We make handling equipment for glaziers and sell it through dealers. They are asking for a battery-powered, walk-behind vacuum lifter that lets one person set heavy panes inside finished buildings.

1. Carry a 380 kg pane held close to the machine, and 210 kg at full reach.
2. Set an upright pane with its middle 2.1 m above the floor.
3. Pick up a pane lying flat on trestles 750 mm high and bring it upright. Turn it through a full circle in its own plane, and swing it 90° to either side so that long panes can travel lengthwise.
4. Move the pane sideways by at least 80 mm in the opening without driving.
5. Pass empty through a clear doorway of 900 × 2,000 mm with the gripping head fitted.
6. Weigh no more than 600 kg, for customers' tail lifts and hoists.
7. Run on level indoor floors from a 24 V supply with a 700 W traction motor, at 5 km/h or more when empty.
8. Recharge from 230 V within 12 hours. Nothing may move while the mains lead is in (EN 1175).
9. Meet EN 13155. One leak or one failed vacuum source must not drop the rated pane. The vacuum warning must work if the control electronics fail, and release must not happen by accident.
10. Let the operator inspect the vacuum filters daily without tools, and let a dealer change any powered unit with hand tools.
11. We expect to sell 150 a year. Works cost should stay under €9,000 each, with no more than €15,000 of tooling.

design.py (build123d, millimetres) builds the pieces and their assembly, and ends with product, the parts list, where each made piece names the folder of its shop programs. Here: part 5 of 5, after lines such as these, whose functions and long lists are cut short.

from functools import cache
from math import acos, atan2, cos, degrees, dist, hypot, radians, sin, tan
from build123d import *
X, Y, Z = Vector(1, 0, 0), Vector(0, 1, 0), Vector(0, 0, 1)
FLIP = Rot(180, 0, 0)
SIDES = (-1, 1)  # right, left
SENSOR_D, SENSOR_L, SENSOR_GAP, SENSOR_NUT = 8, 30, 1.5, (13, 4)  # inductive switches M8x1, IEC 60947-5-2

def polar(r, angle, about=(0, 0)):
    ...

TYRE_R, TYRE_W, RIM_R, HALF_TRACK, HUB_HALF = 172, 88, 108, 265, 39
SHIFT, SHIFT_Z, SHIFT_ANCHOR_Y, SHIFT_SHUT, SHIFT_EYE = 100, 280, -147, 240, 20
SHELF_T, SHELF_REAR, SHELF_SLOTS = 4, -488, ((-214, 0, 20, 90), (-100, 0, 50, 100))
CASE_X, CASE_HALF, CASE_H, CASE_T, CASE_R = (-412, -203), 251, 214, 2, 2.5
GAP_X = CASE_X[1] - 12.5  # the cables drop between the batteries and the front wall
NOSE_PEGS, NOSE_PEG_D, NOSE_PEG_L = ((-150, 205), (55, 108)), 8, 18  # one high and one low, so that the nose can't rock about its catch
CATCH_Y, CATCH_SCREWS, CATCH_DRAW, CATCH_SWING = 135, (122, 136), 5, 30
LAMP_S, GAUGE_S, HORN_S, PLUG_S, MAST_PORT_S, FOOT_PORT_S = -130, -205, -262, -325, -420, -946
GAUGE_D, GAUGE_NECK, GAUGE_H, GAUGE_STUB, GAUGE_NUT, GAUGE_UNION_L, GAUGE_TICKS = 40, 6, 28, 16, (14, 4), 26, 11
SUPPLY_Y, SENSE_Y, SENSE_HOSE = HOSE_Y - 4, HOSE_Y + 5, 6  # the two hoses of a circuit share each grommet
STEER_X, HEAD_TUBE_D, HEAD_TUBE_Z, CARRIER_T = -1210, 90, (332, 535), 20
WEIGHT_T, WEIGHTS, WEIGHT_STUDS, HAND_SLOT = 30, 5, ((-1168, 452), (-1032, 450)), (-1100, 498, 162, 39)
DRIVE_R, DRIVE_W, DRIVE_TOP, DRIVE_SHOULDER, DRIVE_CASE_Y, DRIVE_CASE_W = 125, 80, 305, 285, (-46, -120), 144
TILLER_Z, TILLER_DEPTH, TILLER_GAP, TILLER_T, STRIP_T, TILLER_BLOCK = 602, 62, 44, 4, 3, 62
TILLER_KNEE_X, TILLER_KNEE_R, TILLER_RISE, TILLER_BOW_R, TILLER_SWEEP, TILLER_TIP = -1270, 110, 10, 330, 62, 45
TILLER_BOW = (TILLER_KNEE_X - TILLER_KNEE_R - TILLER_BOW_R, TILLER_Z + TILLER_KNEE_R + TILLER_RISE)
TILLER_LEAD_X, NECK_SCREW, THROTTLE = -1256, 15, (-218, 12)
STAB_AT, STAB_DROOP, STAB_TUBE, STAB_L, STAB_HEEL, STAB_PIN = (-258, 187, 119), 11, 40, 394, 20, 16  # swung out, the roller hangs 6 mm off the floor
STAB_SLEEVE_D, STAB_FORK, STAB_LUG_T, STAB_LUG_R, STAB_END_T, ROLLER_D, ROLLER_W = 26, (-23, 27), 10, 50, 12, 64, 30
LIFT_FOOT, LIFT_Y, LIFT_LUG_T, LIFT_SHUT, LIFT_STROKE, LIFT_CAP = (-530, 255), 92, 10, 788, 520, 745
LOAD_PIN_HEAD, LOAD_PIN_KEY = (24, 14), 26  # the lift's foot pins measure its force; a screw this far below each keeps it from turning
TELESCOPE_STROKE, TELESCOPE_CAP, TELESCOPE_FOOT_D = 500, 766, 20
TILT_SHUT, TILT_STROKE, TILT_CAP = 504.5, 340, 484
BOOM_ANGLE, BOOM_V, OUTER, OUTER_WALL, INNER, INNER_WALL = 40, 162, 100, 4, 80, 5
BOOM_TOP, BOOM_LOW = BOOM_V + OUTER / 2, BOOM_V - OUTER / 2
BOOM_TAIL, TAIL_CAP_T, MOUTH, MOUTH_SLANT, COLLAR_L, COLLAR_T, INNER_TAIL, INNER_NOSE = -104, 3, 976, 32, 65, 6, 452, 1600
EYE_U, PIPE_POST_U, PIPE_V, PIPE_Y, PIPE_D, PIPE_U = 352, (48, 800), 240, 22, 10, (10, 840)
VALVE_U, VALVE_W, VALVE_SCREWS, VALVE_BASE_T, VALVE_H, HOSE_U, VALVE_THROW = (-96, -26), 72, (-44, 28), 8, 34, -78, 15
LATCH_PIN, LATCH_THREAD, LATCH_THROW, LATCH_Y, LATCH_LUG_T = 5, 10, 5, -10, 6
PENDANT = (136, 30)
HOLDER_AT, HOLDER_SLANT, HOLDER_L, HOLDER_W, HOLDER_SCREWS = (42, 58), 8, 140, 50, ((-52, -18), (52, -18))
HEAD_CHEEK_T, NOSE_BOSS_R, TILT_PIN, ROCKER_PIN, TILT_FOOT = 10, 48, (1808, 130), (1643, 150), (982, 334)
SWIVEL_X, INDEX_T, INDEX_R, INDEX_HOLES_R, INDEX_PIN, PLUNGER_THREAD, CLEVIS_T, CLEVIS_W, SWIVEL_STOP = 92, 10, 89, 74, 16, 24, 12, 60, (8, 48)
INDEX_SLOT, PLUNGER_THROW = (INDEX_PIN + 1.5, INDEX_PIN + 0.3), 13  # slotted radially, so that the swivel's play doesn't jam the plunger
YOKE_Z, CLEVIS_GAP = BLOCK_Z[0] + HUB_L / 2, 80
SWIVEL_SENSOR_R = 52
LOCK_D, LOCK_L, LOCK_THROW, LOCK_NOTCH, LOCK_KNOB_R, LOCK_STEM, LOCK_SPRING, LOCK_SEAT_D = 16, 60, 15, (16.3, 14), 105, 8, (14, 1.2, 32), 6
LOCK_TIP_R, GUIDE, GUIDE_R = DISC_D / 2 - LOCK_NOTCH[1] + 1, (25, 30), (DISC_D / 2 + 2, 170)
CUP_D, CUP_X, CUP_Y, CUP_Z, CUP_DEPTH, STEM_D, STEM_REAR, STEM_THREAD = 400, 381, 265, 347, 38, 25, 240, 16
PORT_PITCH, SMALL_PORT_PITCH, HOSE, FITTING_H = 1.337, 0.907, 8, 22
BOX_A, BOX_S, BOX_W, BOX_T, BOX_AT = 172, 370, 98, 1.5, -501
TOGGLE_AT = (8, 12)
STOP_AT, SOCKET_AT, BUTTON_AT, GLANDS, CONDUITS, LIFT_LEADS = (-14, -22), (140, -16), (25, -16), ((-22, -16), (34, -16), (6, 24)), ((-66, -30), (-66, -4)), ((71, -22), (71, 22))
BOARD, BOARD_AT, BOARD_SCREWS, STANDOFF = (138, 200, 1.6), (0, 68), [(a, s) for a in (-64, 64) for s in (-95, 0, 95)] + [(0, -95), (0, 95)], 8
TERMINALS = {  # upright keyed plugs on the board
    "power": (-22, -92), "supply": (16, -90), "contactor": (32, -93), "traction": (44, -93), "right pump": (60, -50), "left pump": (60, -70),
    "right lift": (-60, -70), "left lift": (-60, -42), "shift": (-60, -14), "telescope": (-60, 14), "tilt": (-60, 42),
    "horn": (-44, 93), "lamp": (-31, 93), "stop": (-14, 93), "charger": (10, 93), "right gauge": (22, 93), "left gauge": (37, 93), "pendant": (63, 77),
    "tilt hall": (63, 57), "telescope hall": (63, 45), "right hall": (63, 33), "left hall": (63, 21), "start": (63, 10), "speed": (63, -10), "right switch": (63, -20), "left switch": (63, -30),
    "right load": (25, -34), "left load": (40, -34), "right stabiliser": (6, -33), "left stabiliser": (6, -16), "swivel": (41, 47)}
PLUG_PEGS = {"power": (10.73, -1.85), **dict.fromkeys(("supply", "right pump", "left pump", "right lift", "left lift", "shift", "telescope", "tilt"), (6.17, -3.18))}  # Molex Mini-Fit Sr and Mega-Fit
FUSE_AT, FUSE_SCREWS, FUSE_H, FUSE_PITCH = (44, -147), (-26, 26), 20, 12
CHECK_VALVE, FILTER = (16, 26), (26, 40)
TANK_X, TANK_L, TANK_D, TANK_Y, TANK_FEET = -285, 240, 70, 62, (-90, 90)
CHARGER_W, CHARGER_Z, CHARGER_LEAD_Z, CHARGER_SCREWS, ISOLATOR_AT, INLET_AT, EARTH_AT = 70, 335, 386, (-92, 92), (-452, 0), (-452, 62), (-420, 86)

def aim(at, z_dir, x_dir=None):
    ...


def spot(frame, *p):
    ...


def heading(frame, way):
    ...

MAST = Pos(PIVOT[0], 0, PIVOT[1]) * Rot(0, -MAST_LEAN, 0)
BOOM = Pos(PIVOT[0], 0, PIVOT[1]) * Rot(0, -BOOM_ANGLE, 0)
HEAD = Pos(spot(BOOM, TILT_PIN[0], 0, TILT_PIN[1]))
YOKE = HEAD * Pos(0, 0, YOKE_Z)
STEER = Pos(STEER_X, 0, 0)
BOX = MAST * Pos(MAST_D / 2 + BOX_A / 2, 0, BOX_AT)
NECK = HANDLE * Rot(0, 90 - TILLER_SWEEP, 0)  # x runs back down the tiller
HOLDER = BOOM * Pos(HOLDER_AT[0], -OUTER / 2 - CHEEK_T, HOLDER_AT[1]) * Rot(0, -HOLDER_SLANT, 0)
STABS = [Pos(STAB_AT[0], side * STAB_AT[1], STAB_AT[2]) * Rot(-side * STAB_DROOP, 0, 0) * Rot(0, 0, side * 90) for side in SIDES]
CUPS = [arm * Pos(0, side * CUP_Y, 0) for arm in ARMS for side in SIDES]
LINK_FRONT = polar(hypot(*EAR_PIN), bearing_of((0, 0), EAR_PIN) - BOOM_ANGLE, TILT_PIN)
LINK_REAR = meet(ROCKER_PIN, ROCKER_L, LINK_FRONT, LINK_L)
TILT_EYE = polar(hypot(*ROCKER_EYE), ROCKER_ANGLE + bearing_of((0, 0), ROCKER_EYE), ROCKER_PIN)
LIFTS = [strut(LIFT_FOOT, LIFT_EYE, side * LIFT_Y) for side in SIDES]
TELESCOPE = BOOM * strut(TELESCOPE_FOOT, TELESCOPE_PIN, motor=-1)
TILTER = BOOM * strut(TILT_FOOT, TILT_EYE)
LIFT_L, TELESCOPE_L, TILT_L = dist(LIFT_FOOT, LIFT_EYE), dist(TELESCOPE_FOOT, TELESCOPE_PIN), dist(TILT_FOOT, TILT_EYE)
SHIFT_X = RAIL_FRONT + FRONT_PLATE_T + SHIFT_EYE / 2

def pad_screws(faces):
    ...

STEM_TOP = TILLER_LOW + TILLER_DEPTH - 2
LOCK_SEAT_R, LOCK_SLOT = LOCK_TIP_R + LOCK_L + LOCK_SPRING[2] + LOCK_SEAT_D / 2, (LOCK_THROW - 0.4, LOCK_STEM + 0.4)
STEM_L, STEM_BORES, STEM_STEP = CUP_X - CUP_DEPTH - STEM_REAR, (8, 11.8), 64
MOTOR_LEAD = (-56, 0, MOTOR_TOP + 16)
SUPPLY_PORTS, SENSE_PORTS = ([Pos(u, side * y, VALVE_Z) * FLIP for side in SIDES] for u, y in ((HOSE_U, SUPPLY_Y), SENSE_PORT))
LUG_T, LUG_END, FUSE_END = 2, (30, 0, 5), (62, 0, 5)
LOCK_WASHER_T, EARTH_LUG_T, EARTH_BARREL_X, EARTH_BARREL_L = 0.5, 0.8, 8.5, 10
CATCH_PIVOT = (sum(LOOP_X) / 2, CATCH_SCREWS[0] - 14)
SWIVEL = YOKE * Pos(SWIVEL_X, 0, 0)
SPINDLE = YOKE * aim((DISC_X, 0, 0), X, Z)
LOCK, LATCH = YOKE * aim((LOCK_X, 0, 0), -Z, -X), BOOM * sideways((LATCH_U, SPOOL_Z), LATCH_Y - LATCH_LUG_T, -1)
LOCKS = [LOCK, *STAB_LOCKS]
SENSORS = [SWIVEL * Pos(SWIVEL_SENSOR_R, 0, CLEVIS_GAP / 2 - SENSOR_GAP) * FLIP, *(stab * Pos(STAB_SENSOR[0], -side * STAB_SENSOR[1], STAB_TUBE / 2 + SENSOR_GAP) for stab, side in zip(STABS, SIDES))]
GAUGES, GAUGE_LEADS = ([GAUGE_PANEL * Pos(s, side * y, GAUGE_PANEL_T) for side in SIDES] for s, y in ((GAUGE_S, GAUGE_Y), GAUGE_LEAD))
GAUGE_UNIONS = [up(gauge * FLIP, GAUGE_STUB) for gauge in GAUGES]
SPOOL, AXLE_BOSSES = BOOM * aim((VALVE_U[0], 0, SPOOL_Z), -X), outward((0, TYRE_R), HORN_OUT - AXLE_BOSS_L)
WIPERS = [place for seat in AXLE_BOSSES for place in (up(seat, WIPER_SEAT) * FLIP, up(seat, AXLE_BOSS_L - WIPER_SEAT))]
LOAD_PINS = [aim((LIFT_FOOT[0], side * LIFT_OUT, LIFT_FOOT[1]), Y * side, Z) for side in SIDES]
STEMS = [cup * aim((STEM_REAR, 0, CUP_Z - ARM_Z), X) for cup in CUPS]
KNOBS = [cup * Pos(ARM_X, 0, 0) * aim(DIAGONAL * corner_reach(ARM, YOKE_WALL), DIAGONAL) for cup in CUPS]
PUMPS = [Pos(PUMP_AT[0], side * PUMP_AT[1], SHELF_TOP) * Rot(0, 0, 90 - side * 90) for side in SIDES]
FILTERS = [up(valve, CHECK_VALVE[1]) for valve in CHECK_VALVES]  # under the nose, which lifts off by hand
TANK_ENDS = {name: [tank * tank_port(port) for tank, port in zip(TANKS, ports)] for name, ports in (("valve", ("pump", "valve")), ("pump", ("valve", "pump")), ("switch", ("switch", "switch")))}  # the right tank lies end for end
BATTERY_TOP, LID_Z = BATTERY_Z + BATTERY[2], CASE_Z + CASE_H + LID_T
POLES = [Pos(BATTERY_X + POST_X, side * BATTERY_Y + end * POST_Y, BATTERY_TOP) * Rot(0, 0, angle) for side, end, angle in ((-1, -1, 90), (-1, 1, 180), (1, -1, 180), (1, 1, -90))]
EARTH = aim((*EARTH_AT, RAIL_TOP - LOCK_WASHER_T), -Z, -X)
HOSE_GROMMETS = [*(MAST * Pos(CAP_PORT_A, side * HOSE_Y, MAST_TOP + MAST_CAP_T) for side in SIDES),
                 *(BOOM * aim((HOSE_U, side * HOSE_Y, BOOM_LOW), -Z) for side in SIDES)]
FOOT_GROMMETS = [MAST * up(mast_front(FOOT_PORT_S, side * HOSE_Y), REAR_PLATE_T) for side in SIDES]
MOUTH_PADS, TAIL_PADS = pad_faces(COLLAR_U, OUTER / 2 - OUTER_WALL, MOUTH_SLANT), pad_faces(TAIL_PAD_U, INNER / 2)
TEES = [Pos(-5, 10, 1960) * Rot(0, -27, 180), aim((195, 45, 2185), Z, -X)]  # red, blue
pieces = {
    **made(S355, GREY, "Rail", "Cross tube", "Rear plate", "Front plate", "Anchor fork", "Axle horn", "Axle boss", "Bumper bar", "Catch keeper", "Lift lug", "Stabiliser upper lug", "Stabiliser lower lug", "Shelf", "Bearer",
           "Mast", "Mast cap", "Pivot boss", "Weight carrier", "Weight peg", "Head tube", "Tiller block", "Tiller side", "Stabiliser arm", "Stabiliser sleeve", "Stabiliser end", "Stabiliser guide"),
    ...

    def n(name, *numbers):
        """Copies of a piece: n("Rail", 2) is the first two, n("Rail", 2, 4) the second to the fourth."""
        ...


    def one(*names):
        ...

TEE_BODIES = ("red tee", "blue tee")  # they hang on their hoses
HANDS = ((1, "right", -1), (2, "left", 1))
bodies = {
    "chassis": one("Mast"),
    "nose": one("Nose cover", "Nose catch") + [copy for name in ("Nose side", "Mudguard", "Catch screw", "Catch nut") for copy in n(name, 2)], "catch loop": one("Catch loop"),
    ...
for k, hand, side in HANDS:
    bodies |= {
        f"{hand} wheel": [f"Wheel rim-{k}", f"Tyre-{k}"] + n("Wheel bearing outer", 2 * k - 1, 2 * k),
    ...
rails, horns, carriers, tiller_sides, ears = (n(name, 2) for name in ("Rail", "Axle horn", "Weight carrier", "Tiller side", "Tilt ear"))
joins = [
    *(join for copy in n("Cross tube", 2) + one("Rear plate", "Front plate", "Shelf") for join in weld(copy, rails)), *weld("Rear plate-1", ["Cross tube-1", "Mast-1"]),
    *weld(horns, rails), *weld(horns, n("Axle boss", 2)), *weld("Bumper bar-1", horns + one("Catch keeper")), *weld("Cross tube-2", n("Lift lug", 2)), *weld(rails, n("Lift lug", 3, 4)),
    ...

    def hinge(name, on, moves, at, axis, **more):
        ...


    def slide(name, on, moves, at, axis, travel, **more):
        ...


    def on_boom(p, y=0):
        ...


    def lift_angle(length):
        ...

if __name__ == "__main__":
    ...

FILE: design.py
    LIFT_RANGE = [round(lift_angle(length) - lift_angle(LIFT_L), 1) for length in (LIFT_SHUT + 1, LIFT_SHUT + LIFT_STROKE - 1)]
    # The stroke ends 50 degrees back and 100 forward of the boom, where the yoke's bar clears the telescope's tube by 9 mm. With the boom 5 degrees down that is 45 back and 105 forward of plumb
    TILT_RANGE = [-50 - BOOM_ANGLE, 100 - BOOM_ANGLE]
    ALONG, ABOVE, UP_MAST, OFF_MAST = heading(BOOM, X), heading(BOOM, Z), heading(MAST, Z), heading(MAST, X)
    joints = [
        slide("side shift", "chassis", "axle", (0, 0, TYRE_R), Y, [-SHIFT / 2, SHIFT / 2]),
        hinge("steering", "chassis", "steering", (STEER_X, 0, HEAD_TUBE_Z[0]), Z, range=[-90, 90], holds_by="hand"),
        hinge("travel", "steering", "drive wheel", (STEER_X, 0, DRIVE_R), Y),
        hinge("lift", "chassis", "boom", BOOM.position, -Y, range=LIFT_RANGE),
        slide("telescope", "boom", "inner boom", on_boom((MOUTH, BOOM_V)), ALONG, [-TELESCOPE_STROKE, 0]),
        hinge("tilt", "inner boom", "head", HEAD.position, Y, range=TILT_RANGE),
        hinge("rocker", "inner boom", "rocker", on_boom(ROCKER_PIN), Y),
        hinge("link", "rocker", "link", on_boom(LINK_REAR), Y),
        hinge("tilt foot", "inner boom", "tilt barrel", TILTER.position, Y),
        slide("tilt stroke", "tilt barrel", "tilt rod", on_boom(TILT_EYE), heading(TILTER, Z), [TILT_SHUT - TILT_L, TILT_SHUT + TILT_STROKE - TILT_L]),
        slide("swivel lock", "clevis", "swivel plunger", spot(SWIVEL, INDEX_HOLES_R, 0, CLEVIS_GAP / 2), Z, [0, PLUNGER_THROW], holds_by=one("Plunger pin", "Plunger body")),
        hinge("swivel", "head", "clevis", SWIVEL.position, Z, range=[-90, 90], after={"swivel lock": PLUNGER_THROW}, holds_by=one("Plunger pin", "Index plate")),
        slide("rotator lock", "yoke", "rotator bolt", spot(LOCK, 0, 0, LOCK_KNOB_R), -Z, [0, LOCK_THROW]),
        hinge("rotator", "clevis", "yoke", SPINDLE.position, X, range=[-180, 180], after={"rotator lock": LOCK_THROW}, holds_by=one("Lock bolt", "Rotator disc")),
        # The tees hang free on their hoses, near the inner boom
        *({**hinge(body, "inner boom", body, tee.position, heading(tee, Z), slack=True), "type": "ball"} for body, tee in zip(TEE_BODIES, TEES)),
        # Release takes two actions (EN 13155): one hand holds the latch's ring out sideways, the other pulls the knob. Pushing the knob home lets the latch snap in again
        slide("release latch", "boom", "latch pin", LATCH.position, -Y, [0, LATCH_THROW], holds_by=one("Latch pin", "Latch body")),
        slide("release", "boom", "valve spool", SPOOL.position, -ALONG, [0, VALVE_THROW], after={"release latch": LATCH_THROW}, holds_by=one("Valve spool", "Release valve")),
        {**hinge("nose catch", "nose", "catch loop", (CATCH_PIVOT[0], CATCH_Y, CATCH_PIVOT[1]), -Z, about=list(-Y), range={"slide": [0, CATCH_DRAW], "turn": [0, CATCH_SWING]},
                 after={"nose catch.slide": CATCH_DRAW}, holds_by=one("Catch loop", "Nose catch")), "type": "turn-slide"},
        slide("nose", "chassis", "nose", (NOSE_PEGS[0][0], 0, NOSE_PEGS[0][1]), Z, [0, 340], after={"nose catch.slide": CATCH_DRAW, "nose catch.turn": CATCH_SWING}, comes_out=True, holds_by="hand"),
    ]
    loops = [{"between": ["link", "head"], "at": list(on_boom(LINK_FRONT)), "axis": list(Y)}, {"between": ["tilt rod", "rocker"], "at": list(on_boom(TILT_EYE)), "axis": list(Y)}]
    springs = [{"copy": f"Lock spring-{k}", "from": [body, list(spot(lock, 0, 0, LOCK_SEAT_R - LOCK_SEAT_D / 2))], "to": [bolt, list(spot(lock, 0, 0, LOCK_TIP_R + LOCK_L))]}
               for k, (lock, body, bolt) in enumerate(zip(LOCKS, ("yoke", "right stabiliser", "left stabiliser"), ("rotator bolt", "right bolt", "left bolt")), 1)]
    stops = [{"joint": "steering", "at": 90 * way, "between": ["Steering stop-1", f"Weight carrier-{k}"]} for k, way in ((1, 1), (2, -1))]
    stops += [{"joint": "swivel", "at": 90 * side, "between": ["Clevis top-1", f"Swivel stop-{k}"]} for k, _, side in HANDS]
    stops += [{"joint": f"{hand} stabiliser", "at": 0, "between": [f"Stabiliser arm-{k}", f"Stabiliser stop-{k}"]} for k, hand, _ in HANDS]
    for (k, hand, side), stab, lift in zip(HANDS, STABS, LIFTS):
        joints += [
            hinge(f"{hand} wheel", "axle", f"{hand} wheel", (0, side * HALF_TRACK, TYRE_R), Y),
            slide(f"{hand} lock", f"{hand} stabiliser", f"{hand} bolt", spot(LOCKS[k], 0, 0, LOCK_KNOB_R), heading(stab, X), [0, LOCK_THROW]),
            hinge(f"{hand} stabiliser", "chassis", f"{hand} stabiliser", stab.position, heading(stab, Z) * side, range=[0, 90], after={f"{hand} lock": LOCK_THROW},
                  holds_by=[f"Lock bolt-{k + 1}", f"Stabiliser upper lug-{k}"]),
            hinge(f"{hand} roller", f"{hand} stabiliser", f"{hand} roller", spot(stab, STAB_L + STAB_END_T + ROLLER_W / 2, 0, 0), heading(stab, X)),
            hinge(f"{hand} lift foot", "chassis", f"{hand} lift barrel", lift.position, Y),
            slide(f"{hand} lift stroke", f"{hand} lift barrel", f"{hand} lift rod", spot(lift, 0, 0, LIFT_L), heading(lift, Z), [LIFT_SHUT - LIFT_L, LIFT_SHUT + LIFT_STROKE - LIFT_L]),
        ]
        loops.append({"between": [f"{hand} lift rod", "boom"], "at": list(spot(lift, 0, 0, LIFT_L)), "axis": list(Y)})

    # Tilt: the linkage's lever falls from 166 mm to 57 at the forward end. It is rated with 20 kN on 76 mm, where the rated pane asks most: 15.4 kN, or 16.5 with friction, boom up and pane leaning 42 degrees.
    # Telescope: pushing the rated load out at the top takes 2.9 kN for its weight and 5.9 kN for the pads at a friction of 0.3, of 12 kN. Travel: 700 W at 3,000 rpm through 24:1.
    drives = [
        {"joint": "travel", "by": one("Drive housing", "Drive wheel"), "rated": 50, "peak": 120, "speed": 750, "brake": True},
        {"joint": "side shift", "by": one("Shift actuator", "Shift rod"), "rated": 4500, "peak": 5400, "speed": 8, "brake": True},  # its screw locks itself
        {"joint": "lift", "by": one("Lift tube", "Lift rod"), "rated": 11700, "peak": 14000, "speed": 1, "brake": True},
        {"joint": "telescope", "by": one("Telescope tube", "Telescope rod"), "rated": 12000, "peak": 14400, "speed": 8, "brake": True},
        {"joint": "tilt", "by": one("Tilt tube", "Tilt rod"), "rated": 1520, "peak": 1710, "speed": 2, "brake": True},
    ]

    # ---- Order of assembly
    def put(copies, way=None, travel=0):
        return {"put": [copies] if isinstance(copies, str) else copies, **({"from": list(way), "travel": travel} if way else {})}

    def put_along(copies, *moves):
        return {**put(copies), "path": [list(move) for move in moves]}

    def sides(name, travel, first=1, way=Y):
        """A right and a left copy, each from its own side."""
        return [put(f"{name}-{first + k}", way * side, travel) for k, side in enumerate(SIDES)]

    def axial(name, places, travel, first=1):
        """Copies that come in against the z of their places."""
        return [put(f"{name}-{first + k}", heading(place, Z), travel) for k, place in enumerate(places)]

    def group(name, *steps):
        return {"group": name, "steps": list(steps)}

    def small_pin(pin, k, travel):
        return [put(pin, Y, travel), put(f"Pin washer-{k}", -Y, 10), put(f"Pin screw-{k}", -Y, 25)]

    def head_pin(pin, k):
        return [put(pin, Y, 110), put(f"Head washer-{k}", -Y, 10), put(f"Head bolt-{k}", -Y, 30)]

    def spring_bolt(k):
        out, knob = heading(LOCKS[k - 1], Z), heading(LOCKS[k - 1], Y)
        return [put(f"Lock bolt-{k}", out, 110), put(f"Lock knob-{k}", knob, 25), put(f"Lock spring-{k}", out, 50), put(f"Spring seat-{k}", knob, 35)]

    def proximity_switch(k):
        return [put(f"Proximity {name}-{k}", heading(SENSORS[k - 1], Z), 18) for name in ("switch", "nut")]

    def unit(job, k=1):
        return [f"{job} {part}-{k}" for part in ("motor", "tube", "cap", "rod")]

    order = [
        put(rails), put(n("Cross tube", 2), Z, 120), put("Rear plate-1", -OFF_MAST, 30), put("Front plate-1", X, 30), put("Anchor fork-1", X, 30), *sides("Axle horn", 30), *sides("Axle boss", 70), put("Bumper bar-1", X, 30), put("Catch keeper-1", X, 30),
        put(n("Lift lug", 4), Z, 30), *sides("Stabiliser lower lug", 30), *sides("Stabiliser upper lug", 30), put("Shelf-1", Z, 110), put(n("Bearer", 2), Z, 40),
        put(n("Rivet nut", 4) + n("Rivet nut", 11, 12), Z, 20), put(n("Rivet nut", 5, 10), -Z, 20),
        group("battery box", put("Battery box-1"), put("Battery box front-1", X, 20), put("Battery box back-1", -X, 20), put("Lid lug-1", Z, 20)), put("@battery box", Z, 80),
        group("mast", put("Mast-1"), put("Pivot boss-1", Y, 100), put("Mast cap-1", UP_MAST, 20),
              *(step for k, _, side in HANDS for step in (group(f"carrier {k}", put(f"Weight carrier-{k}"), put([f"Weight peg-{k}", f"Weight peg-{k + 2}"], Y * side, 30)), put(f"@carrier {k}", Y * side, 30))),
              put("Head tube-1", -X, 120)), put("@mast", -OFF_MAST, 60),
        *sides("Axle bush", 70), *axial("Axle wiper", WIPERS, 15), *sides("Nose peg", 20), *sides("Nose peg", 20, 3),
        *sides("Pivot bush", 40), put_along(n("Grommet", 2, 3), Z * -9, X * 40, Z * 300), put_along("Battery slot trim-1", Z * 8, X * 40, Z * 300), put("Pump slot trim-1", Z, 20),
        *axial("Hose grommet", HOSE_GROMMETS[:2], 20), *axial("Foot grommet", FOOT_GROMMETS, 20),
        put("Axle-1", -Y, 520), group("shift arm", put("Shift arm-1"), put("Shift fork-1", -X, 30)), put("@shift arm", Z, 130), put_along(n("Shift arm bolt", 2), X * -72, Z * -150),
        put(one("Shift actuator", "Shift rod"), Z, 80), put("Shift pin-1", X, 55), put("Shift pin-2", -X, 55),
        put(one("Isolator", "Mains inlet"), Z, 60), put(n("Panel nut", 4, 5), -Z, 60), *(put(copy, -Z, 30) for copy in one("Earth lock washer", "Earth lug", "Earth screw")),
        *(group(f"tank {k}", put(f"Vacuum tank-{k}"), put(f"Hose fitting-{k + 6}", -X, 20), put(f"Hose fitting-{k + 4}", X, 20), put(f"Vacuum switch-{k}", X * side, 20)) for k, _, side in HANDS),
        group("floor", put("Floor plate-1"), put("@tank 1", Z, 20), put("@tank 2", Z, 90), put(n("Tank screw", 4), -Z, 20)), put("@floor", -Z, 80), put(n("Floor screw", 6), -Z, 20),
        *(step for k, _, side in HANDS for step in (group(f"pump {k}", put(f"Vacuum pump-{k}"), put(f"Check valve-{k}", Y * -side, 20), put(f"Vacuum filter-{k}", Y * -side, 20)), put(f"@pump {k}", Z, 250))),
        put(n("Pump screw", 4), Z, 100),
        put("Grommet-4", X, 20), put_along(n("Clinch nut", 2), X * -10, Z * 100), put("Charger-1", X, 60), put(n("Charger screw", 2), X, 60),
        group("drive", put(one("Drive housing", "Drive wheel")), group("hoop", put("Wheel hoop-1"), put(n("Hoop hanger", 2), Z, 40), *sides("Hoop bolt", 20, way=X), *sides("Hoop nut", 20, way=-X)),
              put("@hoop", Z, 300), put(n("Hanger screw", 2), Z, 40),
              group("stem", put("Stem flange-1"), put("Steering stem-1", Z, 20), put("Steering stop-1", Z, 30), put(one("Steering bearing cone", "Steering bearing cup"), Z, 310)), put("@stem", Z, 30), put(n("Stem screw", 4), Z, 40)),
        put("@drive", -Z, 310), *(put_along(copies, Z * 120, X * -100) for copies in (["Steering bearing cone-2", "Steering bearing cup-2"], "Dust cap-1", "Stem nut-1")),
        group("tiller", put("Tiller side-1"), put("Tiller block-1", Y, 50), put(one("Tiller top", "Tiller belly"), Y, 50), put("Tiller side-2", Y, 20), put("Grommet-5", Z, 20),
              put(one("Tiller head", "Tiller head cover", "Right throttle", "Left throttle", "Belly button"), -heading(NECK, X), 50), put(n("Neck screw", 2), -heading(NECK, Z), 20)),
        put_along("@tiller", Z * 70, X * -200), *sides("Tiller washer", 10), *sides("Tiller screw", 25),
    ]
    for (k, hand, side), stab in zip(HANDS, STABS):
        arm, pin = heading(stab, X), heading(stab, Z)
        order += [
            group(f"{hand} stabiliser", put(f"Stabiliser arm-{k}"), put(f"Stabiliser sleeve-{k}", pin, 50), put(f"Stabiliser end-{k}", arm, 20), put(f"Stabiliser guide-{k}", pin, 20),
                  put(f"Roller-{k}", arm, 20), put(f"Roller pin-{k}", arm, 55), *spring_bolt(k + 1)),
            put(f"@{hand} stabiliser", arm, 100), put(f"Stabiliser pin-{k}", -pin, 75), put(f"Pin washer-{k + 5}", pin, 10), put(f"Pin screw-{k + 5}", pin, 20), put(f"Stabiliser stop-{k}", pin, 30),
            *proximity_switch(k + 1),
            *(put(copy, Y * side, 160) for copy in n("Counterweight", WEIGHTS * (k - 1) + 1, WEIGHTS * k)),
            put([f"Weight washer-{k}", f"Weight washer-{k + 2}"], Y * side, 10), put([f"Weight bolt-{k}", f"Weight bolt-{k + 2}"], Y * side, 40),
        ]
    order += [
        group("gauge panel", put("Gauge panel-1"), put(n("Lead grommet", 2), -OFF_MAST, 10), put(one("Signal lamp", "Horn") + n("Vacuum gauge", 2), -OFF_MAST, 20),
              put(n("Alarm nut", 2) + n("Gauge nut", 2), OFF_MAST, 20), put(n("Gauge union", 2), OFF_MAST, 20)),
        put("@gauge panel", -OFF_MAST, 45), put(n("Panel screw", 4), -OFF_MAST, 60), put("Drive plug-1", -OFF_MAST, 20),
        group("control box", put("Control box-1"), put(n("Lid lug", 2, 7), -Y, 20), put(n("Standoff", 8), Y, 15), put("Control board-1", -Y, 100), put(n("Board screw", 8), -Y, 100),
              put(n("Gland", 3) + n("Lead gland", 3, 4), -UP_MAST, 20), put(n("Lead gland", 2), UP_MAST, 20), put_along(n("Gland nut", 3), UP_MAST * 15, Y * -100),
              put_along(n("Lead gland nut", 2), UP_MAST * -25, Y * -100), put_along(n("Lead gland nut", 3, 4), UP_MAST * 25, Y * -100), put_along("Board fuse-1", UP_MAST * 10, Y * -100),
              put_along("Main contactor-1", UP_MAST * 24, Y * -100), put("Traction controller-1", -Y, 100),
              put(n("Unit screw", 6), Y, 15), put("Speed switch-1", OFF_MAST, 30), put_along("Switch nut-1", OFF_MAST * -24, Y * -80),
              put("Stop button-1", UP_MAST, 50), put(one("Pendant socket", "Start button"), OFF_MAST, 45),
              put_along("Panel nut-1", UP_MAST * -50, Y * -60), put_along(n("Panel nut", 2, 3), OFF_MAST * -45, Y * -60)),
        put("@control box", OFF_MAST, 40), put_along("Grommet-1", OFF_MAST * 30, Y * -100), put_along(n("Box bolt", 2), OFF_MAST * 11, Y * -12, OFF_MAST * 20, Y * -60),
        group("inner boom", put("Inner boom-1"), put(n("Rod fork", 2), -ABOVE, 20), *sides("Head cheek", 20), *axial("Pad shim", [BOOM * face for face in TAIL_PADS], 15, 5),
              *axial("Tail pad", [BOOM * face for face in TAIL_PADS], 15), *axial("Pad screw", [BOOM * place for place in pad_screws(TAIL_PADS)], 20)),
        group("boom", put("Outer boom-1"), put("Tail cap-1", -ALONG, 20), put("Latch lug-1", -ALONG, 20), *sides("Collar side", 20), put("Collar plate-1", ABOVE, 20), put("Collar plate-2", -ABOVE, 20), *sides("Boom cheek", 20), *sides("Lift boss", 20),
              put(one("Saddle", "Lifting eye", "Valve base") + n("Pipe post", 2), ABOVE, 90), put("Strap block-1", -ABOVE, 20), put(n("Saddle web", 4), -ABOVE, 70), put("@inner boom", ALONG, 600),
              *(put_along(f"{name}-{k}", ALONG * 100, Y * side * 150) for name in ("Pad shim", "Mouth pad") for k, side in enumerate((-1, -1, -1, 1), 1)),
              *axial("Mouth screw", [BOOM * place for place in pad_screws(MOUTH_PADS)], 20), put(unit("Telescope"), -ABOVE, 180), put(n("Telescope spacer", 2), -ALONG, 260),
              *small_pin("Telescope foot pin-1", 5, 125), *small_pin("Telescope rod pin-1", 4, 55), put("Actuator strap-1", -ABOVE, 80), *sides("Strap screw", 20),
              put(n("Hose grommet", 3, 4), -ABOVE, 20),
              group("valve", put(one("Release valve", "Valve spool")), put(n("Pipe union", 2), ALONG, 20), put(n("Hose fitting", 9, 10) + n("Sense fitting", 2), -ABOVE, 20),
                    put("Release rod-1", -ALONG, 15), put("Release knob-1", -ALONG, 15)),
              put("@valve", ABOVE, 40), put(n("Valve screw", 2), ABOVE, 50), put("Tail plug-1", -ALONG, 10), put(one("Latch body", "Latch pin"), -Y, 20),
              put(n("Vacuum pipe", 2), ALONG, 800), put(n("Pipe coupling", 2), ALONG, 30), put("Pendant holder-1", -Y, 20), put(n("Holder screw", 2), -Y, 20)),
        *(put(unit("Lift", k), heading(LIFTS[0], Z), 80) for k in (1, 2)), *sides("Load sensor", 70), *sides("Sensor screw", 20),
        *(put_along(f"Lift nut-{k}", Y * side * -25, Z * 300, Y * side * 400) for k, _, side in HANDS),
        put("@boom", heading(LIFTS[0], Z), 250), put("Pivot pin-1", -Y, 125), put("Pivot washer-1", Y, 10), put("Pivot bolt-1", Y, 30), *sides("Lift pin", 70), put("Pendant-1", heading(HOLDER, Z), 80),
        group("rocker", put("Hub-1"), *sides("Rocker", 30), *sides("Head bush", 35)), put("@rocker", ABOVE, 250), *head_pin("Head pin-2", 2),
        group("tilt block", put("Hub-2"), *sides("Tilt ear", 30), put("Block front-1", X, 20), put("Index plate-1", X, 100), put("Hub-3", -Z, 90), *sides("Head bush", 35, 3), *sides("Head bush", 35, 5, Z),
              put(n("Swivel stop", 2), Z, 20), *proximity_switch(1)), put("@tilt block", X, 120), *head_pin("Head pin-1", 1),
        group("link", put("Curved link-1"), put(n("Link bush", 2), Y, 25)), put("@link", Z, 100), put(n("Link spacer", 4), Z, 100), *small_pin("Link pin-1", 1, 75), *small_pin("Link pin-2", 2, 75),
        put(unit("Tilt"), ABOVE, 120), put(n("Tilt foot spacer", 2), -ALONG, 60), put(n("Tilt rod spacer", 2), ABOVE, 50), *head_pin("Tilt foot pin-1", 3), *small_pin("Tilt rod pin-1", 3, 75),
        group("clevis", put("Rotator disc-1"), put("Spindle-1", -X, 120), put(one("Clevis top", "Clevis bottom"), -X, 20)), put("@clevis", X, 120),
        put("Swivel pin-1", Z, 115), put("Head washer-4", -Z, 10), put("Head bolt-4", -Z, 30), put(one("Plunger body", "Plunger pin"), Z, 40),
        group("yoke", put("Yoke hub-1"), *sides("Yoke bar", 40, way=Z), put("Lock guide-1", -X, 20), *sides("Yoke bush", 35, way=X), put(n("Rivet nut", 13, 14), -X, 20),
              *spring_bolt(1)), put("@yoke", X, 120), *(put(copy, X, 45) for copy in one("Spindle washer", "Spindle nut", "Keeper washer", "Keeper screw")),
    ]
    for k, way in ((1, Z), (2, -Z)):
        order += [group(f"arm {k}", put(f"Bar sleeve-{k}"), put(f"Cross arm-{k}", X, 20), put(f"Knob boss-{k + 4}", -X, 20), put(n("Rivet nut", 2 * k + 13, 2 * k + 14), -X, 20)), put(f"@arm {k}", way, 340),
                  put(f"Sleeve bolt-{k}", -X, 30), put(f"Bar stop-{3 - k}", -X, 20), put(f"Bar plug-{3 - k}", way, 20)]
    for k, (knob, out) in enumerate(zip(KNOBS, (-Y, Y, Y, -Y)), 1):
        order += [group(f"cup {k}", put(f"Cup sleeve-{k}"), put(f"Knob boss-{k}", heading(knob, Z), 20), put(f"Cup stem-{k}", heading(CUPS[k - 1], Z), 20), put(f"Cup seal-{k}", X, 30),
                        put([f"Cup plate-{k}", f"Cup rubber-{k}"], X, 30), put(f"Hose fitting-{k}", -X, 20)), put(f"@cup {k}", out, 120), put(f"Star knob-{k}", heading(knob, Z), 30),
                  put(f"Arm stop-{k}", -X, 20), put(f"Arm plug-{k}", out, 20)]
    order += [
        put(n("Hose tee", 2), -Y, 200), put("Deck cover-1", Z, 15), put("Deck trim-1", Z, 15), put(n("Deck screw", 4), Z, 22),
        *(put_along(battery, Z * 8, X * 4, Z * 220) for battery in n("Battery", 2)), put_along(n("Battery rod", 2), Z * 240, Y * -400), put("Battery clamp-1", Z, 40), put(n("Battery nut", 2), Z, 40),
        put(one("Main fuse") + n("Cable lug", 3), Z, 40), put(n("Terminal bolt", 4), Z, 40),
        put("Control box lid-1", -Y, 20), put(n("Lid screw", 6), -Y, 20), put("Battery lid-1", Z, 30), put("Thumb screw-1", Z, 20),
    ]
    for k, hand, side in HANDS:
        bearing = lambda j: [f"Wheel bearing inner-{j}", f"Wheel bearing outer-{j}"]
        order += [group(f"{hand} wheel", put([f"Wheel rim-{k}", f"Tyre-{k}"]), put(bearing(2 * k - 1), Y * -side, 30), put(f"Bearing spacer-{k}", Y * side, 80), put(bearing(2 * k), Y * side, 30)),
                  put(f"@{hand} wheel", Y * side, 130), put(f"Wheel washer-{k}", Y * side, 40), put(f"Wheel bolt-{k}", Y * side, 40)]
    order += [group("nose", put("Nose cover-1"), *sides("Nose side", 20), *sides("Mudguard", 20), put(n("Catch nut", 2), -X, 10)), put("@nose", Z, 340),
              put_along(one("Nose catch", "Catch loop"), Z * -4, X * 30), put(n("Catch screw", 2), X, 15)]

    # ---- Cables and hoses. A stop on the way is (body, point) or (body, point, direction)
    def on(body, frame, *points):
        return [(body, spot(frame, *p)) for p in points]

    def low(*points):
        return on("chassis", Location(), *points)

    def boxed(*points):
        return on("chassis", BOX, *points)

    def masted(*points):
        return on("chassis", MAST, *points)

    def cable(d, colour, through):
        return {"d": d, "finish": f"{colour} rubber", "through": [[body, [round(c, 2) for c in p], [round(c, 4) for c in way.normalized()]] for body, p, way in through]}

    def laid(d, colour, stops):
        """Straight from corner to corner, and bent at each on 3.3 diameters: its own, or those of the conduit that a corner names."""
        through = [(*stops[0][:2], stops[1][1] - stops[0][1])]
        for (_, a, *_), (body, p, *sheath), (_, b, *_) in zip(stops, stops[1:], stops[2:]):
            into, out = (p - a).normalized(), (b - p).normalized()
            reach = 3.3 * max([d, *sheath]) * tan(radians(into.get_angle(out)) / 2)
            through += [(body, p - into * reach, into), (body, p + out * reach, out)] if reach > 1.6 else [(body, p, into + out)]
        return cable(d, colour, through + [(*stops[-1][:2], stops[-1][1] - stops[-2][1])])

    def hung(d, colour, stops):
        """A smooth curve through the stops."""
        lean = lambda k: sum(((stops[j + 1][1] - stops[j][1]).normalized() for j in (k - 1, k) if 0 <= j < len(stops) - 1), Vector())
        return cable(d, colour, [(*stop[:2], stop[2] if len(stop) > 2 else lean(k)) for k, stop in enumerate(stops)])

    def mouth(body, place, z, way=1):
        """An end on the axis of a fitting, leaving it (1) or entering it (-1)."""
        return [(body, spot(place, 0, 0, z), heading(place, Z) * way)]

    def coil(body, start, end, turns, phase):
        frame, length = aim(start, Vector(end) - Vector(start), Y.cross(Vector(end) - Vector(start))), dist(start, end)
        return [(body, spot(frame, *polar(COIL_R, phase + 90 * k), length * k / turns / 4), heading(frame, (*polar(COIL_R, phase + 90 * k + 90), length / turns / radians(360)))) for k in range(int(4 * turns) + 1)]

    def terminal(name, y=8, shift=(0, 0)):
        """Down into one of the board's plugs from the lane at y."""
        a, s = (BOARD_AT[k] + TERMINALS[name][k] + shift[k] for k in (0, 1))
        height = 28 if name == "power" else 16 if name in PLUG_PEGS else 7
        return boxed((a, y, s), (a, BOX_W / 2 + BOX_T / 2 - STANDOFF - BOARD[2] - height, s))

    def bay(y, gland, a, dy):
        """Under the lift's cross tube, up through the deck and into a gland."""
        a, to = GLANDS[gland][0] + a, GLANDS[gland][1] + dy
        return low((-494, y, 108), (-660, y, 108), (-786, y, 200)) + boxed((a, to, -275), (a, to, -170))

    def sensing(y, angle, name, r=8):
        """Back under the shelf, and on to the board."""
        return low((-430, y, 172)) + bay(y, 1, *polar(r, angle)) + boxed((GLANDS[1][0], -2, -40)) + terminal(name, 10)

    def round_mast(a, dy, lane):
        """From the traction controller, out by the third gland, and back along the mast's right side under the weight carrier."""
        a, y = GLANDS[2][0] + a, GLANDS[2][1] + dy
        return boxed((a, y, -124), (a, y, -270)) + low((-832, 28, 215 - lane), (-832, -55, 215 - lane), (-915, -55, 318 - lane), (-1044, -55, 318 - lane), (-1083, -12 - lane, 318 - lane))

    def over_pivot(y):
        """Out of the mast's cap, back under the boom, and up into its tail."""
        return masted((36, y, 0)) + on("boom", BOOM, (28, y, 88), (HOSE_U, y, 88))

    def sheathed(name, k, way):
        """From the board into a conduit, and on inside it."""
        return terminal(name, 16)[::-1] + boxed((-48, 16, 146), (*CONDUITS[k], 160)) + [(*stop, CONDUIT_D) for stop in way]

    def pole(k, end, *more):
        return on("chassis", POLES[k], end, *more)

    COIL_R, CONDUIT_D, SLACK, PORT_S, OVER = 27, 10, 110, MAST_PORT_S - BOX_AT, BATTERY_TOP + LUG_END[2]
    FUSE_Y, TRACTION_FUSE = (BOX_W - BOX_T) / 2 - FUSE_H, FUSE_AT[1] + FUSE_PITCH
    RED, BLUE, DARK = "#c8102e", "#1c3f8f", "#18181a"
    (ISOLATOR_X, _), (INLET_X, INLET_Y), CHARGER_X = ISOLATOR_AT, INLET_AT, CASE_X[1] + 26
    to_telescope = (boxed((*CONDUITS[0], 222)) + masted((89, -28, -200), (89, -20, -110)) + on("boom", BOOM, (110, 4, 0), (150, 44, 20), (380, 48, -10), (455, 70, -40), (455, 0, 12))
                    + on("boom", TELESCOPE, MOTOR_LEAD))
    to_head = (boxed((*CONDUITS[1], 222)) + masted((89, -6, -200), (89, 0, -110)) + on("boom", BOOM, (110, 24, 0), (165, 44, 40), (421, 44, 40), (700, 44, 92), (929, 60, 92))
               + on("inner boom", BOOM, (1151, 62, 60), (1305, 62, 99)))
    to_tilter = on("inner boom", BOOM, (1410, 72, 230), (1375, 33, 275)) + on("tilt barrel", TILTER, (-50, 33, 380), (MOTOR_LEAD[0], 0, 320), MOTOR_LEAD)

    # Rails. BAT: two 12 V 62 Ah batteries in series, 24 V (29.4 on charge) through the 100 A fuse and the isolator; the 8 A charger feeds it from the mains inlet, through a 15 A fuse.
    #   The board takes BAT (6 A) through a 15 A fuse of its own, and fuses each pump at 5 A, and logic, sensors, horn, lamp and stop circuit at 1 A each.
    #   POWER: 24 V from BAT through the main contactor, one pole through a 50 A fuse to the traction controller, the other through a 40 A fuse to the board's bridges (24 A, 29 peak; one axis moves at a time).
    #   5 V: two regulators of 0.5 A (72 V in at most, behind a suppressor that clamps at 48). The logic's stays on the board; the other feeds the Hall sensors and load pins.
    #   12 V: a third regulator on POWER, behind a 1 A fuse, feeds the bridges' gate drivers.
    #   CELL: a 9 V cell on the board feeds the horn when BAT is gone; the controller watches its voltage.
    # Stop circuit: the stop button, the charger's inhibit contact and the mains inlet's switch are in series with the contactor's coil and the traction controller's enable. Each cuts POWER, and every brake closes,
    #   so nothing moves with the mains lead in; pumps and alarms stay on BAT.
    # Drive motor (30 A, 70 peak) and its brake (1 A): traction controller, 12 mm cable down the steering stem. Throttle and belly switch: the same controller, by the drive plug and up the tiller.
    # Lift (2 x 12 A), telescope and tilt (12 A), side shift (5 A): a fuse (15 A, shift 7.5) and a bridge of four 60 V MOSFETs (0.5 W apiece at 12 A) each on the board, one cable each; brakes and end switches are inside the actuators.
    #   Each start and stop is ramped over 0.3 s by pulse width, an axis whose Hall pulses stop is switched off, and a suppressor and 2,000 uF on POWER take what the motors give back.
    # Speed switch: creep runs the actuators at a fifth (5 to 7 mm/s at the pane) and the drive at 0.3 m/s. The drive gives its 1.6 m/s only while the board closes its fast input:
    #   with the switch at fast, the boom in and no higher than level, and no pane on the cups. An open lead means creep.
    # Load pins, Hall pulses of lift, telescope and tilt, proximity switches of swivel and stabilisers, pendant, start button and speed switch: inputs of the board, one lead each.
    # Overload: the two load pins, added, give the moment about the boom's pivot; the Hall counts give lever and reach, hence the load. Past 380 kg, or 230 kg m about the front axle (the machine
    #   tips at 353), only moves that lessen the moment are let through. The 380 kg holds to 150 mm of run-out, then falls evenly to 210 kg at 500. Boom level: 380 kg in reads 15 kN, and 210 kg out 12, where tipping would take 18.
    #   Unless the swivel's switch sees it straight, the reach is taken 289 mm shorter, as with the pane alongside, and a load is only raised, run out, shifted or driven with the switches of both
    #   stabilisers made; else horn and lamp warn. The limits allow for the whole side shift. With the sensors' fuse blown the pane can only be drawn in and lowered, in creep.
    # Vacuum needs no controller. Each tank switch works its pump's MOSFET (2.5 A) directly, and an open lead runs the pump. Each gauge has its own hose from the cups' side of the valve, behind a restrictor.
    #   While either gauge's -20 kPa contact says that a pane is held, a transistor of their own works horn and lamp unless both -70 kPa contacts are closed and the logic's 5 V stands.
    #   The controller reads those contacts too, and raises no load without them.
    # The leads on the boom are tied to the telescope's tube and the head cheek, and loop freely between; the ties aren't drawn
    cables = [
        laid(8, RED, pole(1, LUG_END, (75, 0, 11)) + pole(2, (75, 0, 11), LUG_END)),
        laid(8, RED, pole(0, FUSE_END, (76, 0, 5)) + low((GAP_X, -95, OVER), (GAP_X, -30, OVER), (GAP_X, -30, 166), (-300, -16, 166), (-400, 0, 150), (ISOLATOR_X + 11, 0, 150))),
        laid(8, DARK, low((ISOLATOR_X, -4, 140), (ISOLATOR_X, -4, 108)) + bay(-4, 0, -7.5, 0)[1:-1] + boxed((-29.5, -16, -166))),
        laid(8, DARK, pole(3, LUG_END, (60, 0, 5)) + low((GAP_X, 95, OVER), (GAP_X, 30, OVER), (GAP_X, 30, 166), (-300, 18, 166), (-380, 14, 108)) + bay(4, 0, 7, 0)[:-1] + boxed((-15, -16, -168), (-15, 14, -137), (-15, 14, -124))),
        *(laid(4, colour, low((CHARGER_X, side * 3, CHARGER_Z + CHARGER_W / 2), (CHARGER_X, side * 3, CHARGER_LEAD_Z), (CASE_X[1] - 19, side * 3, CHARGER_LEAD_Z), (CASE_X[1] - 7, side * 50, 416),
                              (CASE_X[1] - 7, side * 196, 416)) + pole(k, (22, y, 5))) for colour, side, k, y in ((RED, -1, 0, -15), (DARK, 1, 3, 5))),
        laid(7, DARK, low((INLET_X + 11, INLET_Y, 172), (-300, INLET_Y, 172), (-112, 43, 172), (-112, 43, 222), (CHARGER_X, 30, 270), (CHARGER_X, 30, CHARGER_Z - CHARGER_W / 2))),
        # the inlet's switch, joined in series with the inhibit contact at the charger
        laid(3, DARK, low((INLET_X + 8, INLET_Y - 8, 167), (-300, INLET_Y - 8, 167), (-112, 37, 167), (-112, 37, 222), (CHARGER_X, 23, 270), (CHARGER_X, 23, CHARGER_Z - CHARGER_W / 2))),
        laid(3, DARK, low((CHARGER_X, -30, CHARGER_Z - CHARGER_W / 2), (CHARGER_X - 6, -30, 276), (CHARGER_X - 6, -30, 230), (-112, -43, 222), (-112, -43, 172), (-160, -24, 172)) + sensing(-24, 0, "charger", 0)),
        laid(3, "green and yellow", low((INLET_X + 8, INLET_Y + 8, 162)) + on("chassis", EARTH, (EARTH_BARREL_X, 0, 22), (EARTH_BARREL_X, 0, EARTH_BARREL_L - 4))),
        # in the control box
        laid(6, RED, boxed((-26, 2, -141), (-8, 2, -141), (8, 2, TRACTION_FUSE), (FUSE_AT[0] - 12, 2, TRACTION_FUSE), (FUSE_AT[0] - 12, FUSE_Y, TRACTION_FUSE))),
        laid(6, RED, boxed((FUSE_AT[0] + 12, FUSE_Y, TRACTION_FUSE), (FUSE_AT[0] + 12, -16, TRACTION_FUSE), (46, -16, -92), (46, 6.25, -92))),
        *(wire for name, d, s, lane, over, pole_at, ground in (("supply", 4, FUSE_AT[1] - FUSE_PITCH, 9, -32, (0, 2.85), 16), ("power", 6, FUSE_AT[1], -2, -22, (5, 0), -27))
          for wire in (laid(d, RED, boxed((-26, lane, s), (FUSE_AT[0] - 12, lane, s), (FUSE_AT[0] - 12, FUSE_Y, s))),
                       laid(d, RED, boxed((FUSE_AT[0] + 12, FUSE_Y, s), (FUSE_AT[0] + 12, over, s)) + terminal(name, over, pole_at)),
                       laid(d, DARK, boxed((ground, 6.25, -70), (ground, -14, -70)) + terminal(name, -14, [-c for c in pole_at])))),
        laid(4, DARK, boxed((-32, -20, -138), (-32, -20, -110)) + terminal("contactor", -6)),
        laid(4, DARK, boxed((TERMINALS["traction"][0], 12, -40)) + terminal("traction", 12)),
        laid(4, DARK, boxed((*STOP_AT, 140), (*STOP_AT, 122), (-12, 12, 122)) + terminal("stop", 12)),
        laid(4, DARK, boxed((56, -5, BUTTON_AT[0]), (56, 12, BUTTON_AT[0])) + terminal("start", 12)),
        laid(4, DARK, boxed((64, *TOGGLE_AT[::-1]), (50, *TOGGLE_AT[::-1])) + terminal("speed", TOGGLE_AT[1])),
        laid(6, DARK, boxed((65, -5.5, 137)) + terminal("pendant")[1:]),
        # in the mast
        *(laid(4, DARK, terminal(name, 10)[::-1] + boxed((-40, side * 2.6, PORT_S + 2)) + masted((40, side * 2.6, MAST_PORT_S + 2), (-40, 0, s), (-74, 0, s))) for name, side, s in (("lamp", -1, LAMP_S), ("horn", 1, HORN_S))),
        *(laid(3, DARK, terminal(f"{hand} gauge", 14)[::-1] + boxed((14, side * 1.7, PORT_S - 2.8)) + masted((0, side * 1.7, MAST_PORT_S - 2.8))
               + on("chassis", lead, (0, 0, -34), (0, 0, GAUGE_NECK))) for (_, hand, side), lead in zip(HANDS, GAUGE_LEADS)),
        # drive unit, tiller and pendant
        laid(12, DARK, round_mast(-5.5, 0, 0) + low((-1104, 22, 490), (-1150, 54, 590)) + on("chassis", STEER, (60, 54, STEM_TOP + 44), (0, 0, STEM_TOP + 44))
             + on("steering", STEER, (0, 0, DRIVE_TOP))),
        *(laid(8, DARK, round_mast(6, side * 4.2, 15 + side * 4.5) + masted((-105, -34 - side * 4.5, -560), (-88, -28 - side * 4.5, -430), (-122, -side * 4.5, -385), (-122, -side * 4.5, PLUG_S - 14))) for side in SIDES),
        hung(7, DARK, [("chassis", spot(MAST, -142, 0, PLUG_S), -OFF_MAST), ("chassis", Vector(-1258, 0, 675)), ("steering", Vector(TILLER_LEAD_X, 0, TILLER_Z + 28), -Z),
                       ("steering", Vector(TILLER_KNEE_X - 14, 0, TILLER_Z), -X)]
             + on("steering", Location(), *((x, 0, z) for x, z in (*(polar(TILLER_KNEE_R, angle, (TILLER_KNEE_X, TILLER_Z + TILLER_KNEE_R)) for angle in (225, 180)),
                                                                   *(polar(TILLER_BOW_R, angle, TILLER_BOW) for angle in (20, 40))))) + [("steering", spot(NECK, 30, 0, 0), -heading(NECK, X))]),
        hung(10, "#ececea", [("chassis", spot(BOX, 108, SOCKET_AT[1], SOCKET_AT[0] - 16), -UP_MAST)] + low((-796, -54, 700), (-850, -70, 668), (-940, -70, 655), (-1080, -75, 690), (-1170, -80, 785))
             + on("boom", Location(), (-1245, -85, 915), (-1266, -83, 1010)) + [("boom", spot(HOLDER, -PENDANT[0] / 2, -HOLDER_W / 2, PENDANT[1] / 2), heading(HOLDER, X))]),
        # actuators
        laid(6, DARK, low((SHIFT_X, SHIFT_ANCHOR_Y + 142, SHIFT_Z + 48), (SHIFT_X, 32, SHIFT_Z + 48), (-84, 32, 290), (-84, 32, 172)) + sensing(30, 180, "shift")),
        laid(CONDUIT_D, DARK, terminal("telescope", CONDUITS[0][1])[::-1] + boxed((*CONDUITS[0], 150)) + to_telescope), laid(3, DARK, sheathed("telescope hall", 0, to_telescope)),
        laid(CONDUIT_D, DARK, terminal("tilt", CONDUITS[1][1])[::-1] + boxed((*CONDUITS[1], 165)) + to_head + to_tilter), laid(3, DARK, sheathed("tilt hall", 1, to_head + to_tilter)),
        # the swivel's lead leaves the tilt actuator's conduit, passes under both hubs and follows the left ear; between the hubs it lies in a free loop, which the tilt takes up
        laid(3, DARK, sheathed("swivel", 1, to_head) + on("inner boom", BOOM, (1400, 64, 96), (1500, 64, 96), (1526, 36, 96), (1685, 36, 103), (1700, 36, 165), (1740, 36, 165), (1755, 36, 100))
             + on("head", HEAD, (20, 36, -36), (60, 36, -16.5), (SWIVEL_X + SWIVEL_SENSOR_R, 36, -16.5)) + on("head", SENSORS[0], (0, 0, SENSOR_L + 14), (0, 0, SENSOR_L))),
    ]
    for k, hand, side in HANDS:
        colour, tank, y = (RED, BLUE)[k - 1], {name: ends[k - 1] for name, ends in TANK_ENDS.items()}, side * SUPPLY_Y
        drop = (-88, FILTERS[1].position.X)[k - 1]
        for d, dy, name in ((7, -1.6, f"{hand} lift"), (3, 3.6, f"{hand} hall")):
            a, lane = LIFT_LEADS[k - 1][0], LIFT_LEADS[k - 1][1] + dy
            cables.append(laid(d, DARK, terminal(name, 4)[::-1] + boxed((30, dy - 4, -50), (a, dy - 4, -115), (a, lane, -165), (a, lane, -230), (a + 48, lane + side * 10, -230), (a + 48, lane + side * 20, -120))
                               + on(f"{hand} lift barrel", LIFTS[k - 1], (-100, dy - side * 20, 335), (MOTOR_LEAD[0], dy, 335), (MOTOR_LEAD[0], dy, MOTOR_LEAD[2]))))
        cables += [
            laid(5, DARK, on("chassis", PUMPS[k - 1], (-20, 0, 64), (-20, 0, 98)) + low((-120, side * 24, 287), (-120, side * 24, 172)) + sensing(side * 24 - (side < 0) * 6, 108 * side, f"{hand} pump")),
            laid(4, DARK, on("chassis", tank["switch"], (0, 0, 40), (0, 0, 56)) + low(*[(-109, 80, 172), (-300, 80, 172)] * (side > 0)) + sensing(side * 35, 36 * side, f"{hand} switch")[side < 0:]),
            laid(3, DARK, on("chassis", LOAD_PINS[k - 1], (0, 0, LOAD_PIN_HEAD[1]), (0, 0, LOAD_PIN_HEAD[1] + 14)) + low((-570, side * 136, 196), (-730, side * 46, 196))
                 + boxed(*((GLANDS[0][0], GLANDS[0][1] + side * 8, s) for s in (-275, -140)), (0, -20, -100)) + terminal(f"{hand} load", 10)),
            # Vacuum, twice over: pump, check valve, filter, tank, release valve, pipe, spiral hose, tee, and a diagonal pair of cups; and from the valve's cup side back to the gauge.
            laid(HOSE, colour, on("chassis", FILTERS[k - 1], (0, 0, FILTER[1]), (0, 0, FILTER[1] + 28)) + low(*[(drop, -side * 14, 215)] * (side < 0), (drop, -side * 14, 107), (drop, side * TANK_Y, 107))
                 + on("chassis", tank["pump"], (0, 0, 22))),
            laid(HOSE, colour, on("chassis", tank["valve"], (0, 0, 22), (0, 0, 90)) + low((-600, y, 107), (-680, y, 107))
                 + masted((160, y, FOOT_PORT_S - 12), (90, y, FOOT_PORT_S), (36, y, FOOT_PORT_S)) + over_pivot(y) + on("boom", BOOM * SUPPLY_PORTS[k - 1], (0, 0, FITTING_H))),
            laid(SENSE_HOSE, colour, on("chassis", GAUGE_UNIONS[k - 1], (0, 0, GAUGE_UNION_L), (0, 0, GAUGE_UNION_L + 30)) + masted(*((a, side * SENSE_Y, GAUGE_S - SLACK) for a in (-12, 36)))
                 + over_pivot(side * SENSE_Y) + on("boom", BOOM, (HOSE_U, side * SENSE_Y, BOOM_LOW + 24)) + on("boom", BOOM * SENSE_PORTS[k - 1], (0, 0, FITTING_H + 20), (0, 0, FITTING_H))),
            laid(3, DARK, on("chassis", SENSORS[k], (0, 0, SENSOR_L), (0, 0, SENSOR_L + 33)) + low((-240, side * 140, 197), (-240, side * 70, 197), (SHELF_SLOTS[0][0], side * 39, 197), (SHELF_SLOTS[0][0], side * 39, 172),
                                                                                                  (-300, side * 19, 172)) + sensing(side * 19, 72 * side, f"{hand} stabiliser", 9)),
        ]
    couplings, free = [BOOM * aim((PIPE_U[1], side * PIPE_Y, PIPE_V), X) for side in SIDES], lambda body, *points: on(body, Location(), *points)
    from_cup, into_cup = (lambda k, way=way: mouth("yoke", STEMS[k] * FLIP, 22, way) for way in (1, -1))
    into_tee = lambda k: [stop for z in (34, 5) for stop in mouth(TEE_BODIES[k], TEES[k] * aim((0, 0, 0), X), z, -1)]
    through_tee = lambda k: [stop for z in (34, 0, -34) for stop in mouth(TEE_BODIES[k], TEES[k], z, -1)]
    cables += [
        hung(HOSE, RED, mouth("boom", couplings[0], 46) + free("boom", (-575, -45, 1880)) + coil("boom", (-500, -92, 1862), (-165, -88, 1882), 11.5, 180) + free("inner boom", (-105, -35, 1905)) + into_tee(0)),
        hung(HOSE, BLUE, mouth("boom", couplings[1], 46) + free("boom", (-560, 66, 1858)) + coil("inner boom", (-450, 102, 1875), (-130, 102, 2060), 11.5, 0) + free("inner boom", (-70, 70, 2118), (65, 62, 2165))
             + into_tee(1)),
        hung(HOSE, RED, from_cup(0) + free("yoke", (230, -200, 2630), (130, -35, 2540)) + free("inner boom", (30, 78, 2410), (-35, 80, 2250), (-60, 62, 2075)) + through_tee(0)
             + free("inner boom", (115, 60, 1850)) + free("yoke", (215, 180, 1890)) + into_cup(2)),
        hung(HOSE, BLUE, from_cup(1) + free("yoke", (280, 215, 2610), (255, 100, 2450)) + free("inner boom", (222, 104, 2360), (205, 84, 2285)) + through_tee(1)
             + free("inner boom", (235, 20, 1910), (200, -60, 1780)) + free("yoke", (165, -170, 1870)) + into_cup(3)),
    ]

    product = {
        "name": "Glass installation vacuum lifter, 380 kg", "yearly": 150, "pieces": pieces, "bodies": bodies, "joins": joins, "joints": joints, "loops": loops, "stops": stops, "springs": springs, "drives": drives,
        "rolls": {"along": [1, 0, 0], "wheels": [["right wheel", "Tyre-1"], ["left wheel", "Tyre-2"], ["travel", "Drive wheel-1"]], "driven_by": "travel"},
        "tools": [{"on": "Yoke hub-1", "at": list(spot(YOKE, CUP_X, 0, 0)), "payload_kg": 380}],  # one figure for a load chart: 380 kg with the boom in, 210 kg with it out and level
        # A pane is carried alongside with the boom in and the stabilisers out: 380 kg then, with 50 mm of side shift, leans the machine by under 1 degree onto a roller
        "carries": [{"on": n("Cup plate", 4), "newtons": 3730}],
        "cables": cables, "order": order,
        "show": [
            {"move": {"lift": -40, "tilt": -40, "telescope": -TELESCOPE_STROKE}, "seconds": 1.5},
            {"move": {"travel": 180, "telescope": -350}, "seconds": 1},
            {"move": {"lift": -25, "tilt": -25, "rotator lock": LOCK_THROW, "swivel lock": PLUNGER_THROW}, "seconds": 0.6},
            {"move": {"rotator": 90, "swivel": 30, "steering": 30}, "seconds": 1},
            {"move": {"rotator": 0, "swivel": 0, "steering": 0}, "seconds": 1},
            {"move": {"lift": 0, "tilt": 0, "telescope": 0, "rotator lock": 0, "swivel lock": 0}, "seconds": 1.5},
            {"move": {"side shift": SHIFT / 2}, "seconds": 0.5},
            {"move": {"side shift": 0, "release latch": LATCH_THROW}, "seconds": 0.4},
            {"move": {"release": VALVE_THROW}, "seconds": 0.4},
        ],
        # At -70 kPa each cup pulls 7.9 kN square to the pane, so either circuit alone holds 4.2 times the load flat, and 2.1 times upright at a friction of 0.5.
        "spec": {"grams": 537000, "volts": 24, "watts": 700,
                 "flows": [{"of": "air", "bar": 0.75, "in": list(spot(stem, 0, 0, STEM_L + CUP_DEPTH - 12)), "out": list(spot(stem, 0, 0, -20)), "bore": 5} for stem in STEMS[:1]]},
    }
